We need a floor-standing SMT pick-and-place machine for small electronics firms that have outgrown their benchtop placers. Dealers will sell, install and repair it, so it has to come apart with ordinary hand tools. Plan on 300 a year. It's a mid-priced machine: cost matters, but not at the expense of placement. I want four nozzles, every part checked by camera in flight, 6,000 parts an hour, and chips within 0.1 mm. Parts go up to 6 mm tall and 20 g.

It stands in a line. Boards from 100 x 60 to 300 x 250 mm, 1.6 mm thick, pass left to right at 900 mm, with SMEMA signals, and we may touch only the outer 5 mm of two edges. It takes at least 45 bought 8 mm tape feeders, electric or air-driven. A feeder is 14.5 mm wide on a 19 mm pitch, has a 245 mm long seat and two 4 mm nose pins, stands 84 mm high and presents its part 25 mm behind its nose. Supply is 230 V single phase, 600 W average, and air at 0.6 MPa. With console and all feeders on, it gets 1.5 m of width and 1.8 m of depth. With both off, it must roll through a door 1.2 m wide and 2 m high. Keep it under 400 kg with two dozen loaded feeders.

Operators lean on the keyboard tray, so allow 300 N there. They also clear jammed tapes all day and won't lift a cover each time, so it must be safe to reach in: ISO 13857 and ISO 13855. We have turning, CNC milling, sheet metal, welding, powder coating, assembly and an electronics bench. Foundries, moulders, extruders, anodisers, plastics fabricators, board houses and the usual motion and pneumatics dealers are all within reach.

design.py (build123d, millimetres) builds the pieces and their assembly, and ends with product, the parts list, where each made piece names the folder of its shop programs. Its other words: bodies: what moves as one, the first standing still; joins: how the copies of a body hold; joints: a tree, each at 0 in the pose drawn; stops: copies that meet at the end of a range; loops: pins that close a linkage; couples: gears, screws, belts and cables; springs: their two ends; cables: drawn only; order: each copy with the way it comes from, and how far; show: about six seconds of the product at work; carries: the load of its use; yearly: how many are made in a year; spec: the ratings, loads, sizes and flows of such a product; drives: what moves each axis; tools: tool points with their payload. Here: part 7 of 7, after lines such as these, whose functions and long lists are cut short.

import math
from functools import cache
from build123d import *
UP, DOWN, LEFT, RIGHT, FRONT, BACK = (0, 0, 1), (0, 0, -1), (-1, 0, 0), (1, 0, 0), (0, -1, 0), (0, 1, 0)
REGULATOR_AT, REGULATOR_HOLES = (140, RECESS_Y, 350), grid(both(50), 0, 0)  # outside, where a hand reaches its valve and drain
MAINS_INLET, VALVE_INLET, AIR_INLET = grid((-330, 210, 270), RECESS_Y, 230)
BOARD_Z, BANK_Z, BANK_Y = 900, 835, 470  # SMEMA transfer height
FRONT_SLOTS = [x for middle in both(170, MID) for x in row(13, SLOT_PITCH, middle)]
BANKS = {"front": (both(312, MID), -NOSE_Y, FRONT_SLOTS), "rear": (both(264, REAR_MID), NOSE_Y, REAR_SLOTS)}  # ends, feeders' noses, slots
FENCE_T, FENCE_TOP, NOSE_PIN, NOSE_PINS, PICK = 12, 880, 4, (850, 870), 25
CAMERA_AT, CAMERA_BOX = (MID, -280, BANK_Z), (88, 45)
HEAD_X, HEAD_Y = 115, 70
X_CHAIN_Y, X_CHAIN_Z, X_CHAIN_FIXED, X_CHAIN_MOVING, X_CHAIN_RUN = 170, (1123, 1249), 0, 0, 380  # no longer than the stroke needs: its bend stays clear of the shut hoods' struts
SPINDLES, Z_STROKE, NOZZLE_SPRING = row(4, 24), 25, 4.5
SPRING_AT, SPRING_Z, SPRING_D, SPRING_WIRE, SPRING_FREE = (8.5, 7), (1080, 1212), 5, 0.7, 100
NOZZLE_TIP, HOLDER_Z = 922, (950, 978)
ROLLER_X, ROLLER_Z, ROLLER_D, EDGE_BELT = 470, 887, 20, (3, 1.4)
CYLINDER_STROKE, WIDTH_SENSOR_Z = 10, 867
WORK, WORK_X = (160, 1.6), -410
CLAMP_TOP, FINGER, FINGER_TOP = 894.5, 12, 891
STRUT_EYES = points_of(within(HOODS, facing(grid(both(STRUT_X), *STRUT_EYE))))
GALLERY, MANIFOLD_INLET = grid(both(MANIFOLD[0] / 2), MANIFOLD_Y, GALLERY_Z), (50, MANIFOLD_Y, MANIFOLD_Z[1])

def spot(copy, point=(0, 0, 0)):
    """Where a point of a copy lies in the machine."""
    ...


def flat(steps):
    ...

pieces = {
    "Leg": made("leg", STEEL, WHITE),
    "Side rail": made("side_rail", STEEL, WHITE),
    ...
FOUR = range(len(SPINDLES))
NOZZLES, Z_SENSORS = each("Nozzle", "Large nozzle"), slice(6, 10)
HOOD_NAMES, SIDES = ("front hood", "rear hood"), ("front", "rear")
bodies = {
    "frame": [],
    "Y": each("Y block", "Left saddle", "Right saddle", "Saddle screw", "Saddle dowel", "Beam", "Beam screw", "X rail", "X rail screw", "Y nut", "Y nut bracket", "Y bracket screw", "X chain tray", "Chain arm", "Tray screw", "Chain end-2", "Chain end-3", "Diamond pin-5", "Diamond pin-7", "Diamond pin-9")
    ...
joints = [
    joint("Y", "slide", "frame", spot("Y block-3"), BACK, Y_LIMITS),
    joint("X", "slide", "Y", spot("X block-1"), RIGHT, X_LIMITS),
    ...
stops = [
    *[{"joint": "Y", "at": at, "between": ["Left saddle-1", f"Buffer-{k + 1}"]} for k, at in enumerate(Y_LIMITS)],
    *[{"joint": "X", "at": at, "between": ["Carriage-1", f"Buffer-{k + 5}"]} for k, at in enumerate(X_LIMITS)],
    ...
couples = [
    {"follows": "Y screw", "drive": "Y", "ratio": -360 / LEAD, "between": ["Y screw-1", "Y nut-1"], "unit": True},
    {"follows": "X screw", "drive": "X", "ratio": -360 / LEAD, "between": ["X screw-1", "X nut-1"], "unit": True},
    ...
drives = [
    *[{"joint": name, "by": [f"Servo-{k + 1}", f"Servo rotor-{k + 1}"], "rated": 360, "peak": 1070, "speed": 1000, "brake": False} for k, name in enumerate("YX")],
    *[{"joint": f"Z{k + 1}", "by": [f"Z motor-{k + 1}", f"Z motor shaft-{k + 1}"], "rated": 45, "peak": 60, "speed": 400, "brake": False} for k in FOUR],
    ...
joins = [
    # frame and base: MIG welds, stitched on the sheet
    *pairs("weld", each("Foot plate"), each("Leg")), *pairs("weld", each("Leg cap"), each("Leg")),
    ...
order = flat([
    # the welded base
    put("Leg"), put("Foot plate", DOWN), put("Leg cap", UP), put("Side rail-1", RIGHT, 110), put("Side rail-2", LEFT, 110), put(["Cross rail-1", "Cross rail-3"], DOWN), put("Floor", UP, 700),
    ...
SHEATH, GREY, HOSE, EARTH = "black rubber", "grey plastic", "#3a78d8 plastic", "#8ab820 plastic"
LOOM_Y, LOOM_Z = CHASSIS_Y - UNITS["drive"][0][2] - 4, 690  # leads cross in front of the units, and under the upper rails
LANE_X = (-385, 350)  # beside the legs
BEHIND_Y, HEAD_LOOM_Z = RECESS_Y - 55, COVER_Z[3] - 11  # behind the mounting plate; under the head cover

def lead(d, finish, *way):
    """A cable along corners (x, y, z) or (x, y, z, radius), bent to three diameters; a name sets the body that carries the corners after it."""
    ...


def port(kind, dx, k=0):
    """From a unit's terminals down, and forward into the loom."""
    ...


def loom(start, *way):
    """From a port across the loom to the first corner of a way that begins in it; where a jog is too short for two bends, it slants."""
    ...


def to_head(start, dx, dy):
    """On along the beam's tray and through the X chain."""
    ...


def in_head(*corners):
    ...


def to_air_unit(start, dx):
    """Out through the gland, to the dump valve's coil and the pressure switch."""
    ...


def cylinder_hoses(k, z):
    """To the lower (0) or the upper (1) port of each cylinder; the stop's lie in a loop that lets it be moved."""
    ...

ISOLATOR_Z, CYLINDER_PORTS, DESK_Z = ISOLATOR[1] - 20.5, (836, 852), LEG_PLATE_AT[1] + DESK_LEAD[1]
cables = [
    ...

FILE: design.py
    # air
    lead(10, HOSE, (0, 720, 5), (0, 380, 5), (0, 380, REGULATOR_AT[2]), spot("Regulator-1", (REGULATOR_AT[0], 0, 22)), spot("Regulator-1", (75, 0, 22))),
    lead(10, HOSE, spot("Regulator-1", (-75, 0, 22)), spot("Regulator-1", (REGULATOR_AT[0] - AIR_INLET[0], 0, 22)), (AIR_INLET[0], 350, 300), (AIR_INLET[0], 350, AIR_INLET[2]), (AIR_INLET[0], BEHIND_Y, AIR_INLET[2]),
         (LANE_X[1], BEHIND_Y, AIR_INLET[2]), *loom(port("valves", 40), (LANE_X[1], LOOM_Y, AIR_INLET[2]))[::-1]),
    to_air_unit(port("relay", -8), -2.2), to_air_unit(port("computer", 2), 2.2),
    lead(4, HOSE, *loom(port("valves", -38), (LANE_X[1] + 15, LOOM_Y, 400)), (LANE_X[1] + 15, spot("Gauge-1")[1], 400), spot("Gauge-1", (0, 0, -80)), spot("Gauge-1", (0, 0, -22))),
    lead(6, HOSE, *to_head(port("valves", 31), 1.5, 0), *in_head((10, X_CHAIN_Y, X_CHAIN_Z[1]), (MANIFOLD_INLET[0], X_CHAIN_Y, 1275), (*MANIFOLD_INLET[:2], 1275)), spot("Air fitting-1", (0, 0, 1))),
    *[hose for k, z in enumerate(CYLINDER_PORTS) for hose in cylinder_hoses(k, z)],
]

# ---- One cycle: a board comes in, each nozzle takes a part, all fly over the camera, and each turns its part and places it.
FEED, MEET = -WORK_X, BOARD_Z - WORK[1] - CLAMP_TOP
ROLL = math.degrees(FEED / (ROLLER_D / 2 + EDGE_BELT[1] / 2))
PLACINGS = [(-55, -120, 90), (-15, -70, -90), (20, -110, 180), (55, -30, 45)]  # x, y, angle


def over(k, x, y):
    return {"X": x - SPINDLES[k] - HEAD_X, "Y": y - HEAD_Y}


def dip(k, level):
    return [{"move": {f"Z{k + 1}": z - NOZZLE_TIP}, "seconds": 0.12} for z in (level, NOZZLE_TIP)]


show = flat([
    {"move": {"board stop": CYLINDER_STROKE, "transport": FEED, "front belt": ROLL, "rear belt": ROLL, **over(0, FRONT_SLOTS[16], BANKS["front"][1] - PICK)}, "seconds": 1.6},
    [[{"move": {"front clamp": MEET, "rear clamp": MEET, **over(k, FRONT_SLOTS[16 + 2 * k], BANKS["front"][1] - PICK)}, "seconds": 0.12}, dip(k, BOARD_Z - 1)] for k in FOUR],
    {"move": over(0, CAMERA_AT[0] + 40, CAMERA_AT[1]), "seconds": 0.3}, {"light": True, "move": over(3, CAMERA_AT[0] - 10, CAMERA_AT[1]), "seconds": 0.4},
    [[{"move": {**over(k, x, y), f"R{k + 1}": angle}, "seconds": 0.3}, dip(k, BOARD_Z + 0.5)] for k, (x, y, angle) in enumerate(PLACINGS)],
    {"move": {"X": 0, "Y": 0, "front clamp": 0, "rear clamp": 0, "board stop": 0, **{f"R{k + 1}": 0 for k in FOUR}}, "seconds": 0.5},
])

product = {
    "name": "SMT pick-and-place machine with four nozzles and flying vision",
    "yearly": 300,
    "pieces": pieces,
    "bodies": bodies,
    "joins": joins,
    "joints": joints,
    "stops": stops,
    "loops": [{"between": [f"strut rod {k + 1}", HOOD_NAMES[k // 2]], "at": list(STRUT_EYES[k]), "axis": list(RIGHT)} for k in range(4)],
    "couples": couples,
    "drives": drives,
    "tools": [{"on": tip, "at": spot(tip), "payload_kg": 0.02} for tip in NOZZLES],  # every holder takes the large nozzle, whose 8 mm2 at 80 kPa hold 0.64 N; the small ones take chips
    "springs": [{"copy": f"Z spring-{k + 1}", "from": [f"Z{k + 1}", spot(f"Z spring-{k + 1}")], "to": ["X", spot(f"Z spring-{k + 1}", (0, 0, SPRING_Z[1] - SPRING_Z[0]))]} for k in FOUR],
    "carries": [{"on": ["Tray-1"], "newtons": 300}],  # an operator leans on the keyboard tray
    "cables": cables,
    "order": order,
    "show": show,
    "spec": {"grams": 313000, "volts": 230, "watts": 600,
             "flows": [{"of": "air", "bar": 6, "in": spot("Air fitting-1", (0, 0, -9)), "out": spot("Ejector-1", (0, 0, -5)), "bore": 3},
                       {"of": "air", "bar": 0.8, "in": spot("Large nozzle-1", (0, 0, 3)), "out": spot("Air joint-4", (0, 0, 19)), "bore": 1.5}]},  # this one is a vacuum
}
